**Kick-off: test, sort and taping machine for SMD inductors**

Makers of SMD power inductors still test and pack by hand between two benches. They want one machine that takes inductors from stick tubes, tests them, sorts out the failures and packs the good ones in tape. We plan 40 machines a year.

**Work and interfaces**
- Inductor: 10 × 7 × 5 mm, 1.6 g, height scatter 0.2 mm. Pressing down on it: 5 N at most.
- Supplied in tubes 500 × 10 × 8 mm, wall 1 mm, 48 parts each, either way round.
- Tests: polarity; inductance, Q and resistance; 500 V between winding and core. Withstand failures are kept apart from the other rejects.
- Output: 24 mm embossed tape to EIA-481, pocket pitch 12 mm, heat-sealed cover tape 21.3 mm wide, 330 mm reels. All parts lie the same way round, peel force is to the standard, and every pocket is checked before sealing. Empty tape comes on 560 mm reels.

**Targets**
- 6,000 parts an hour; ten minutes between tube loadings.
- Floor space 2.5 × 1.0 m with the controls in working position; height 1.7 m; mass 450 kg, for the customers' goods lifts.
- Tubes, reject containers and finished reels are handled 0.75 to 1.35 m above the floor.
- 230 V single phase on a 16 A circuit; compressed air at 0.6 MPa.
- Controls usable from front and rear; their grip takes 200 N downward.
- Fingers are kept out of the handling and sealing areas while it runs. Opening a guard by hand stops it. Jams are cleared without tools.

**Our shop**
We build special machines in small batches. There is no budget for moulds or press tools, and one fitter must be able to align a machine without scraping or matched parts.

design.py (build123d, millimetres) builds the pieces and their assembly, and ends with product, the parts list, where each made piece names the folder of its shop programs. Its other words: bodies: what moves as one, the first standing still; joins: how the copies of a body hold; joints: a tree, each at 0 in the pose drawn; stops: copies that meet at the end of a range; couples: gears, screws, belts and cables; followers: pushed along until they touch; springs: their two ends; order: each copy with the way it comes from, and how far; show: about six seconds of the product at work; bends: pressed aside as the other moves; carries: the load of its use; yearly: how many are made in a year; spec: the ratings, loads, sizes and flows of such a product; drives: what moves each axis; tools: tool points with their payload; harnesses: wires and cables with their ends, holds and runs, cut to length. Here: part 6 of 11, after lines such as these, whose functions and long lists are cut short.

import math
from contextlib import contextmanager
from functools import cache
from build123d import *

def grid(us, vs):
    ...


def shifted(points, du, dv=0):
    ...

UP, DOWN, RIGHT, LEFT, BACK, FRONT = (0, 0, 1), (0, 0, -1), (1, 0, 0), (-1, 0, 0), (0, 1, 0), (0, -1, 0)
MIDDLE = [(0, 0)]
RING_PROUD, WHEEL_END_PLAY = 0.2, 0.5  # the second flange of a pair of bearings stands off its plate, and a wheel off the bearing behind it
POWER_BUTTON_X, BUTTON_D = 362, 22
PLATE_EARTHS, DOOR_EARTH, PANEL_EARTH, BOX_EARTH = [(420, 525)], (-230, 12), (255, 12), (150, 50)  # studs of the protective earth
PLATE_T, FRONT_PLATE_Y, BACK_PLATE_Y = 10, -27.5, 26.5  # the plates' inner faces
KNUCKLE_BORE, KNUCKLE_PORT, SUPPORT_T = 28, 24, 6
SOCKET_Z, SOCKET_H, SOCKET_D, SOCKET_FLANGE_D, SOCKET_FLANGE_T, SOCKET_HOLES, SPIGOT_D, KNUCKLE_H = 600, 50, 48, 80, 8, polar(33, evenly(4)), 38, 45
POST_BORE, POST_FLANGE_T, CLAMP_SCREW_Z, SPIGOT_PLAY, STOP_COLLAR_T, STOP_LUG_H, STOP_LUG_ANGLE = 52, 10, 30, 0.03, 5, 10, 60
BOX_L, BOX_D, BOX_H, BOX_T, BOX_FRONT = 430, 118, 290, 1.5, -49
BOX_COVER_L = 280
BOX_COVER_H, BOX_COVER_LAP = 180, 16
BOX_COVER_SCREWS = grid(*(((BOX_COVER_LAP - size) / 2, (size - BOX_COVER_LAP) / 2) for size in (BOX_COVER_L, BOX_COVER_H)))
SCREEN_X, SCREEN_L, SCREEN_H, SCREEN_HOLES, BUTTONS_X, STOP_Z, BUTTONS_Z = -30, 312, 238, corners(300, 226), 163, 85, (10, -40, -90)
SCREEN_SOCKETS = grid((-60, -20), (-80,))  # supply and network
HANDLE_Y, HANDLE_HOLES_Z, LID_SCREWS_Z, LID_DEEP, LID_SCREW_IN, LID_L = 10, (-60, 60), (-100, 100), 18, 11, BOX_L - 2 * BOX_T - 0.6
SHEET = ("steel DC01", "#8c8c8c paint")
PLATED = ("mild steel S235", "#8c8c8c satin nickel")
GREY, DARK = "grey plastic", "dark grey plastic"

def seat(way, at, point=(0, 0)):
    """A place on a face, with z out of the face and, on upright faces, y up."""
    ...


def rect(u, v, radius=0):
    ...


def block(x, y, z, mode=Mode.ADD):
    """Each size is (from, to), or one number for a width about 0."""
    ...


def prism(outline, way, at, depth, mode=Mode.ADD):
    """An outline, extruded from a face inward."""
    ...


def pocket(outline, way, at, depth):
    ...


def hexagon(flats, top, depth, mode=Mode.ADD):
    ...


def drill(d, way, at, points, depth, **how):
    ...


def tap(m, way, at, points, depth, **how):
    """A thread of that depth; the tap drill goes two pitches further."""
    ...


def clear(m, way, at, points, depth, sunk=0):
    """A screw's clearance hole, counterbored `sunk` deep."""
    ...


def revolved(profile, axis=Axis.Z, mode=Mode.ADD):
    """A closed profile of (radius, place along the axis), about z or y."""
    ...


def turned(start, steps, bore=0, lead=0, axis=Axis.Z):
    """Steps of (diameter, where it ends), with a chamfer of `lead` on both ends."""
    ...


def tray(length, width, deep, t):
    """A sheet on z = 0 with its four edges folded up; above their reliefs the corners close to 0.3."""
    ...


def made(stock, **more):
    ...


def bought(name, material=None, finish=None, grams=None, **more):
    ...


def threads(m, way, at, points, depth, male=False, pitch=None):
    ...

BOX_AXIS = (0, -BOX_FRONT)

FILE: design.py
@made(SHEET)
def make_control_box():
    """Front on z = 0 and y up, so that x runs to the operator's left. Its corners are welded and dressed, and drawn as folded"""
    with BuildPart() as p:
        tray(BOX_L, BOX_H, BOX_D, BOX_T)
        pocket([(u - SCREEN_X, v, r) for u, v, r in rect(SCREEN_L - 21, SCREEN_H - 21, 0.5)], DOWN, 0, BOX_T)
        clear(4, DOWN, 0, shifted(SCREEN_HOLES, -SCREEN_X), BOX_T)
        drill(22.3, DOWN, 0, grid((-BUTTONS_X,), (STOP_Z,)), BOX_T)
        drill(BUTTON_D, DOWN, 0, grid((-BUTTONS_X,), BUTTONS_Z), BOX_T)
        drill(POST_BORE, BACK, BOX_H / 2, [BOX_AXIS], BOX_T)
        drill(5, FRONT, -BOX_H / 2, [BOX_EARTH], BOX_T)
        clear(6, BACK, BOX_H / 2, shifted(SOCKET_HOLES, *BOX_AXIS), BOX_T)
        clear(5, LEFT, -BOX_L / 2, grid(HANDLE_HOLES_Z, (HANDLE_Y - BOX_FRONT,)), BOX_T)
        clear(3, LEFT, -BOX_L / 2, grid(LID_SCREWS_Z, (BOX_D - LID_SCREW_IN,)), BOX_L)
    return p.part


@made(SHEET)
def make_box_lid():
    with BuildPart() as p:
        tray(LID_L, BOX_H - 2 * BOX_T - 1, LID_DEEP, BOX_T)
        drill(4.2, LEFT, -BOX_L / 2, grid(LID_SCREWS_Z, (LID_SCREW_IN,)), BOX_L)  # for clinch nuts
        drill(4.2, DOWN, 0, BOX_COVER_SCREWS, BOX_T)
        pocket(rect(BOX_COVER_L - 2 * BOX_COVER_LAP, BOX_COVER_H - 2 * BOX_COVER_LAP, 6), DOWN, 0, BOX_T)
    return p.part


@made(SHEET)
def make_box_cover():
    """On the back of the control box, over the screen's sockets."""
    with BuildPart() as p:
        prism(rect(BOX_COVER_L, BOX_COVER_H, 4), DOWN, 0, BOX_T)
        clear(3, DOWN, 0, BOX_COVER_SCREWS, BOX_T)
    return p.part


@made(PLATED)
def make_box_support():
    with BuildPart() as p:
        prism(rect(300, 88, 4), UP, 0, SUPPORT_T)
        Hole(POST_BORE / 2)
        tap(6, UP, 0, SOCKET_HOLES, SUPPORT_T)
    return p.part


@bought("touch screen 12 inch, 24 V 15 W", "PC-ABS", DARK, 1900, threads=threads(4, DOWN, 0, SCREEN_HOLES, 8))
def make_touch_screen():
    with BuildPart() as p:
        prism(rect(SCREEN_L, SCREEN_H, 5), UP, 10, 10)
        block(248, 186, (10, 12))
        block(SCREEN_L - 22, SCREEN_H - 22, (-35, 0))
        for x, y in SCREEN_SOCKETS:
            block((x - 9, x + 9), (y - 8, y + 8), (-37, -35))
        drill(4, DOWN, 0, SCREEN_HOLES, 8)
    return p.part


@bought("emergency stop button 22 mm, two NC contacts 24 V", "PA6", "red plastic", 60, threads=threads(22, UP, 0, MIDDLE, 16, male=True, pitch=1.5))
def make_stop_button():
    with BuildPart() as p:
        turned(-45, [(20, -16), (22, 0), (29, 8), (18, 16), (40, 27)])
        fillet(p.edges().sort_by(Axis.Z)[-1], 5)
    return p.part


@bought("guard collar 60 for a stop button", "PA6", GREY, 20)
def make_stop_guard():
    with BuildPart() as p:
        revolved([(11.2, 0), (27, 0), (27, 8), (30, 11), (30, 32), (28, 32), (28, 12), (25, 9), (25, 2), (11.2, 2)])
    return p.part


@bought("button nut M22 x 1.5", "PA6", "black plastic", 3, threads=threads(22, UP, 6, MIDDLE, 6, pitch=1.5))
def make_button_nut():
    with BuildPart() as p:
        hexagon(27, 6, 6)
        Hole(11)
    return p.part


@bought("bow handle 120, M5", "aluminium", "aluminium", 80, threads=threads(5, DOWN, 0, grid((0,), HANDLE_HOLES_Z), 12))
def make_box_handle():
    half = HANDLE_HOLES_Z[1]
    with BuildPart() as p:
        prism([(-half - 5, 0), (5 - half, 0), (5 - half, 25, 4), (half - 5, 25, 4), (half - 5, 0), (half + 5, 0), (half + 5, 32, 8), (-half - 5, 32, 8)], RIGHT, 10, 20)
        drill(5, DOWN, 0, grid((0,), HANDLE_HOLES_Z), 12)
    return p.part


# ======== Putting it together. put() notes each copy's place, its body and its step in the order of assembly.
# Set screws, and the screws and rod ends of whatever turns or strokes, go in with thread locker.

PLACES, BODIES, JOINS, JOINTS, STOPS, COUPLES, FOLLOWERS, SPRINGS, DRIVES = {}, {"frame": []}, [], [], [], [], [], [], []
ORDER, HARNESSES, SOCKETS = [], [], {}
benches, carriers = [ORDER], ["frame"]
HERE = Location()


def point(frame, place=(0, 0, 0)):
    return [round(c, 3) for c in (frame * Pos(*place)).position]


def heading(frame, way=UP):
    return [round(c, 5) for c in (frame * Pos(*way)).position - frame.position]


def seats(frame, way, at, points=MIDDLE):
    return [frame * seat(way, at, p) for p in points]


def levels(frame, z, points=MIDDLE):
    return seats(frame, UP, z, points)


def copy(piece, place, body=None):
    PLACES.setdefault(piece, []).append(place)
    name = f"{piece}-{len(PLACES[piece])}"
    BODIES.setdefault(body or carriers[-1], []).append(name)
    return name


def step(names, place, way, **how):
    """`way` is where the piece comes from, in its own axes; a list of moves leads it out from its place."""
    if isinstance(way, list):
        how = {"path": [heading(place, move) for move in way]}
    elif "in_place" not in how:
        how = {"from": heading(place, way), "travel": 60, **how}
    benches[-1].append({"put": names, **how})


def put(piece, place, way=UP, body=None, **words):
    """One copy. Further words are joins (weld=other copy or copies) or words of the step (travel, in_place)."""
    name = copy(piece, place, body)
    step([name], place, way, **{word: words.pop(word) for word in ("travel", "in_place") if word in words})
    for how, others in words.items():
        JOINS.extend([name, other, how] for other in ([others] if isinstance(others, str) else others))
    return name


def put_all(piece, places, way=UP, **words):
    return [put(piece, place, way, **words) for place in places]


def unit(fixed, moving, place, way=DOWN, body=None, out=0, **how):
    """The two parts of a bought unit in one step; `out` is how far a rod stands out."""
    names = [copy(fixed, place), copy(moving, place * Pos(0, 0, out), body)]
    step(names, place, way, **how)
    return names


def bearing(kind, place, housing, body, travel=12, way=UP, fit="press"):
    outer, inner = unit(f"{kind} bearing outer", f"{kind} bearing inner", place, way, body, travel=travel)
    JOINS.append([outer, housing, fit])
    return inner


def shaft_in_pair(piece, place, first, plate, body):
    """The first bearing is pressed on at the bench; the second follows in the plate, up to the spacer. Each is pushed by its inner ring, and the outer rings slide."""
    with aside(piece.lower(), first, travel=70):
        shaft = put(piece, place, body=body)
        rings = [bearing("Wheel", first, plate, body, 70, DOWN, "glue")]
        put("Ring spacer", first, DOWN, body, travel=70)
    rings.append(bearing("Wheel", first * seat(DOWN, -PLATE_T - RING_PROUD), plate, body, 60, fit="glue"))
    JOINS.extend([shaft, inner, "press"] for inner in rings)
    return shaft
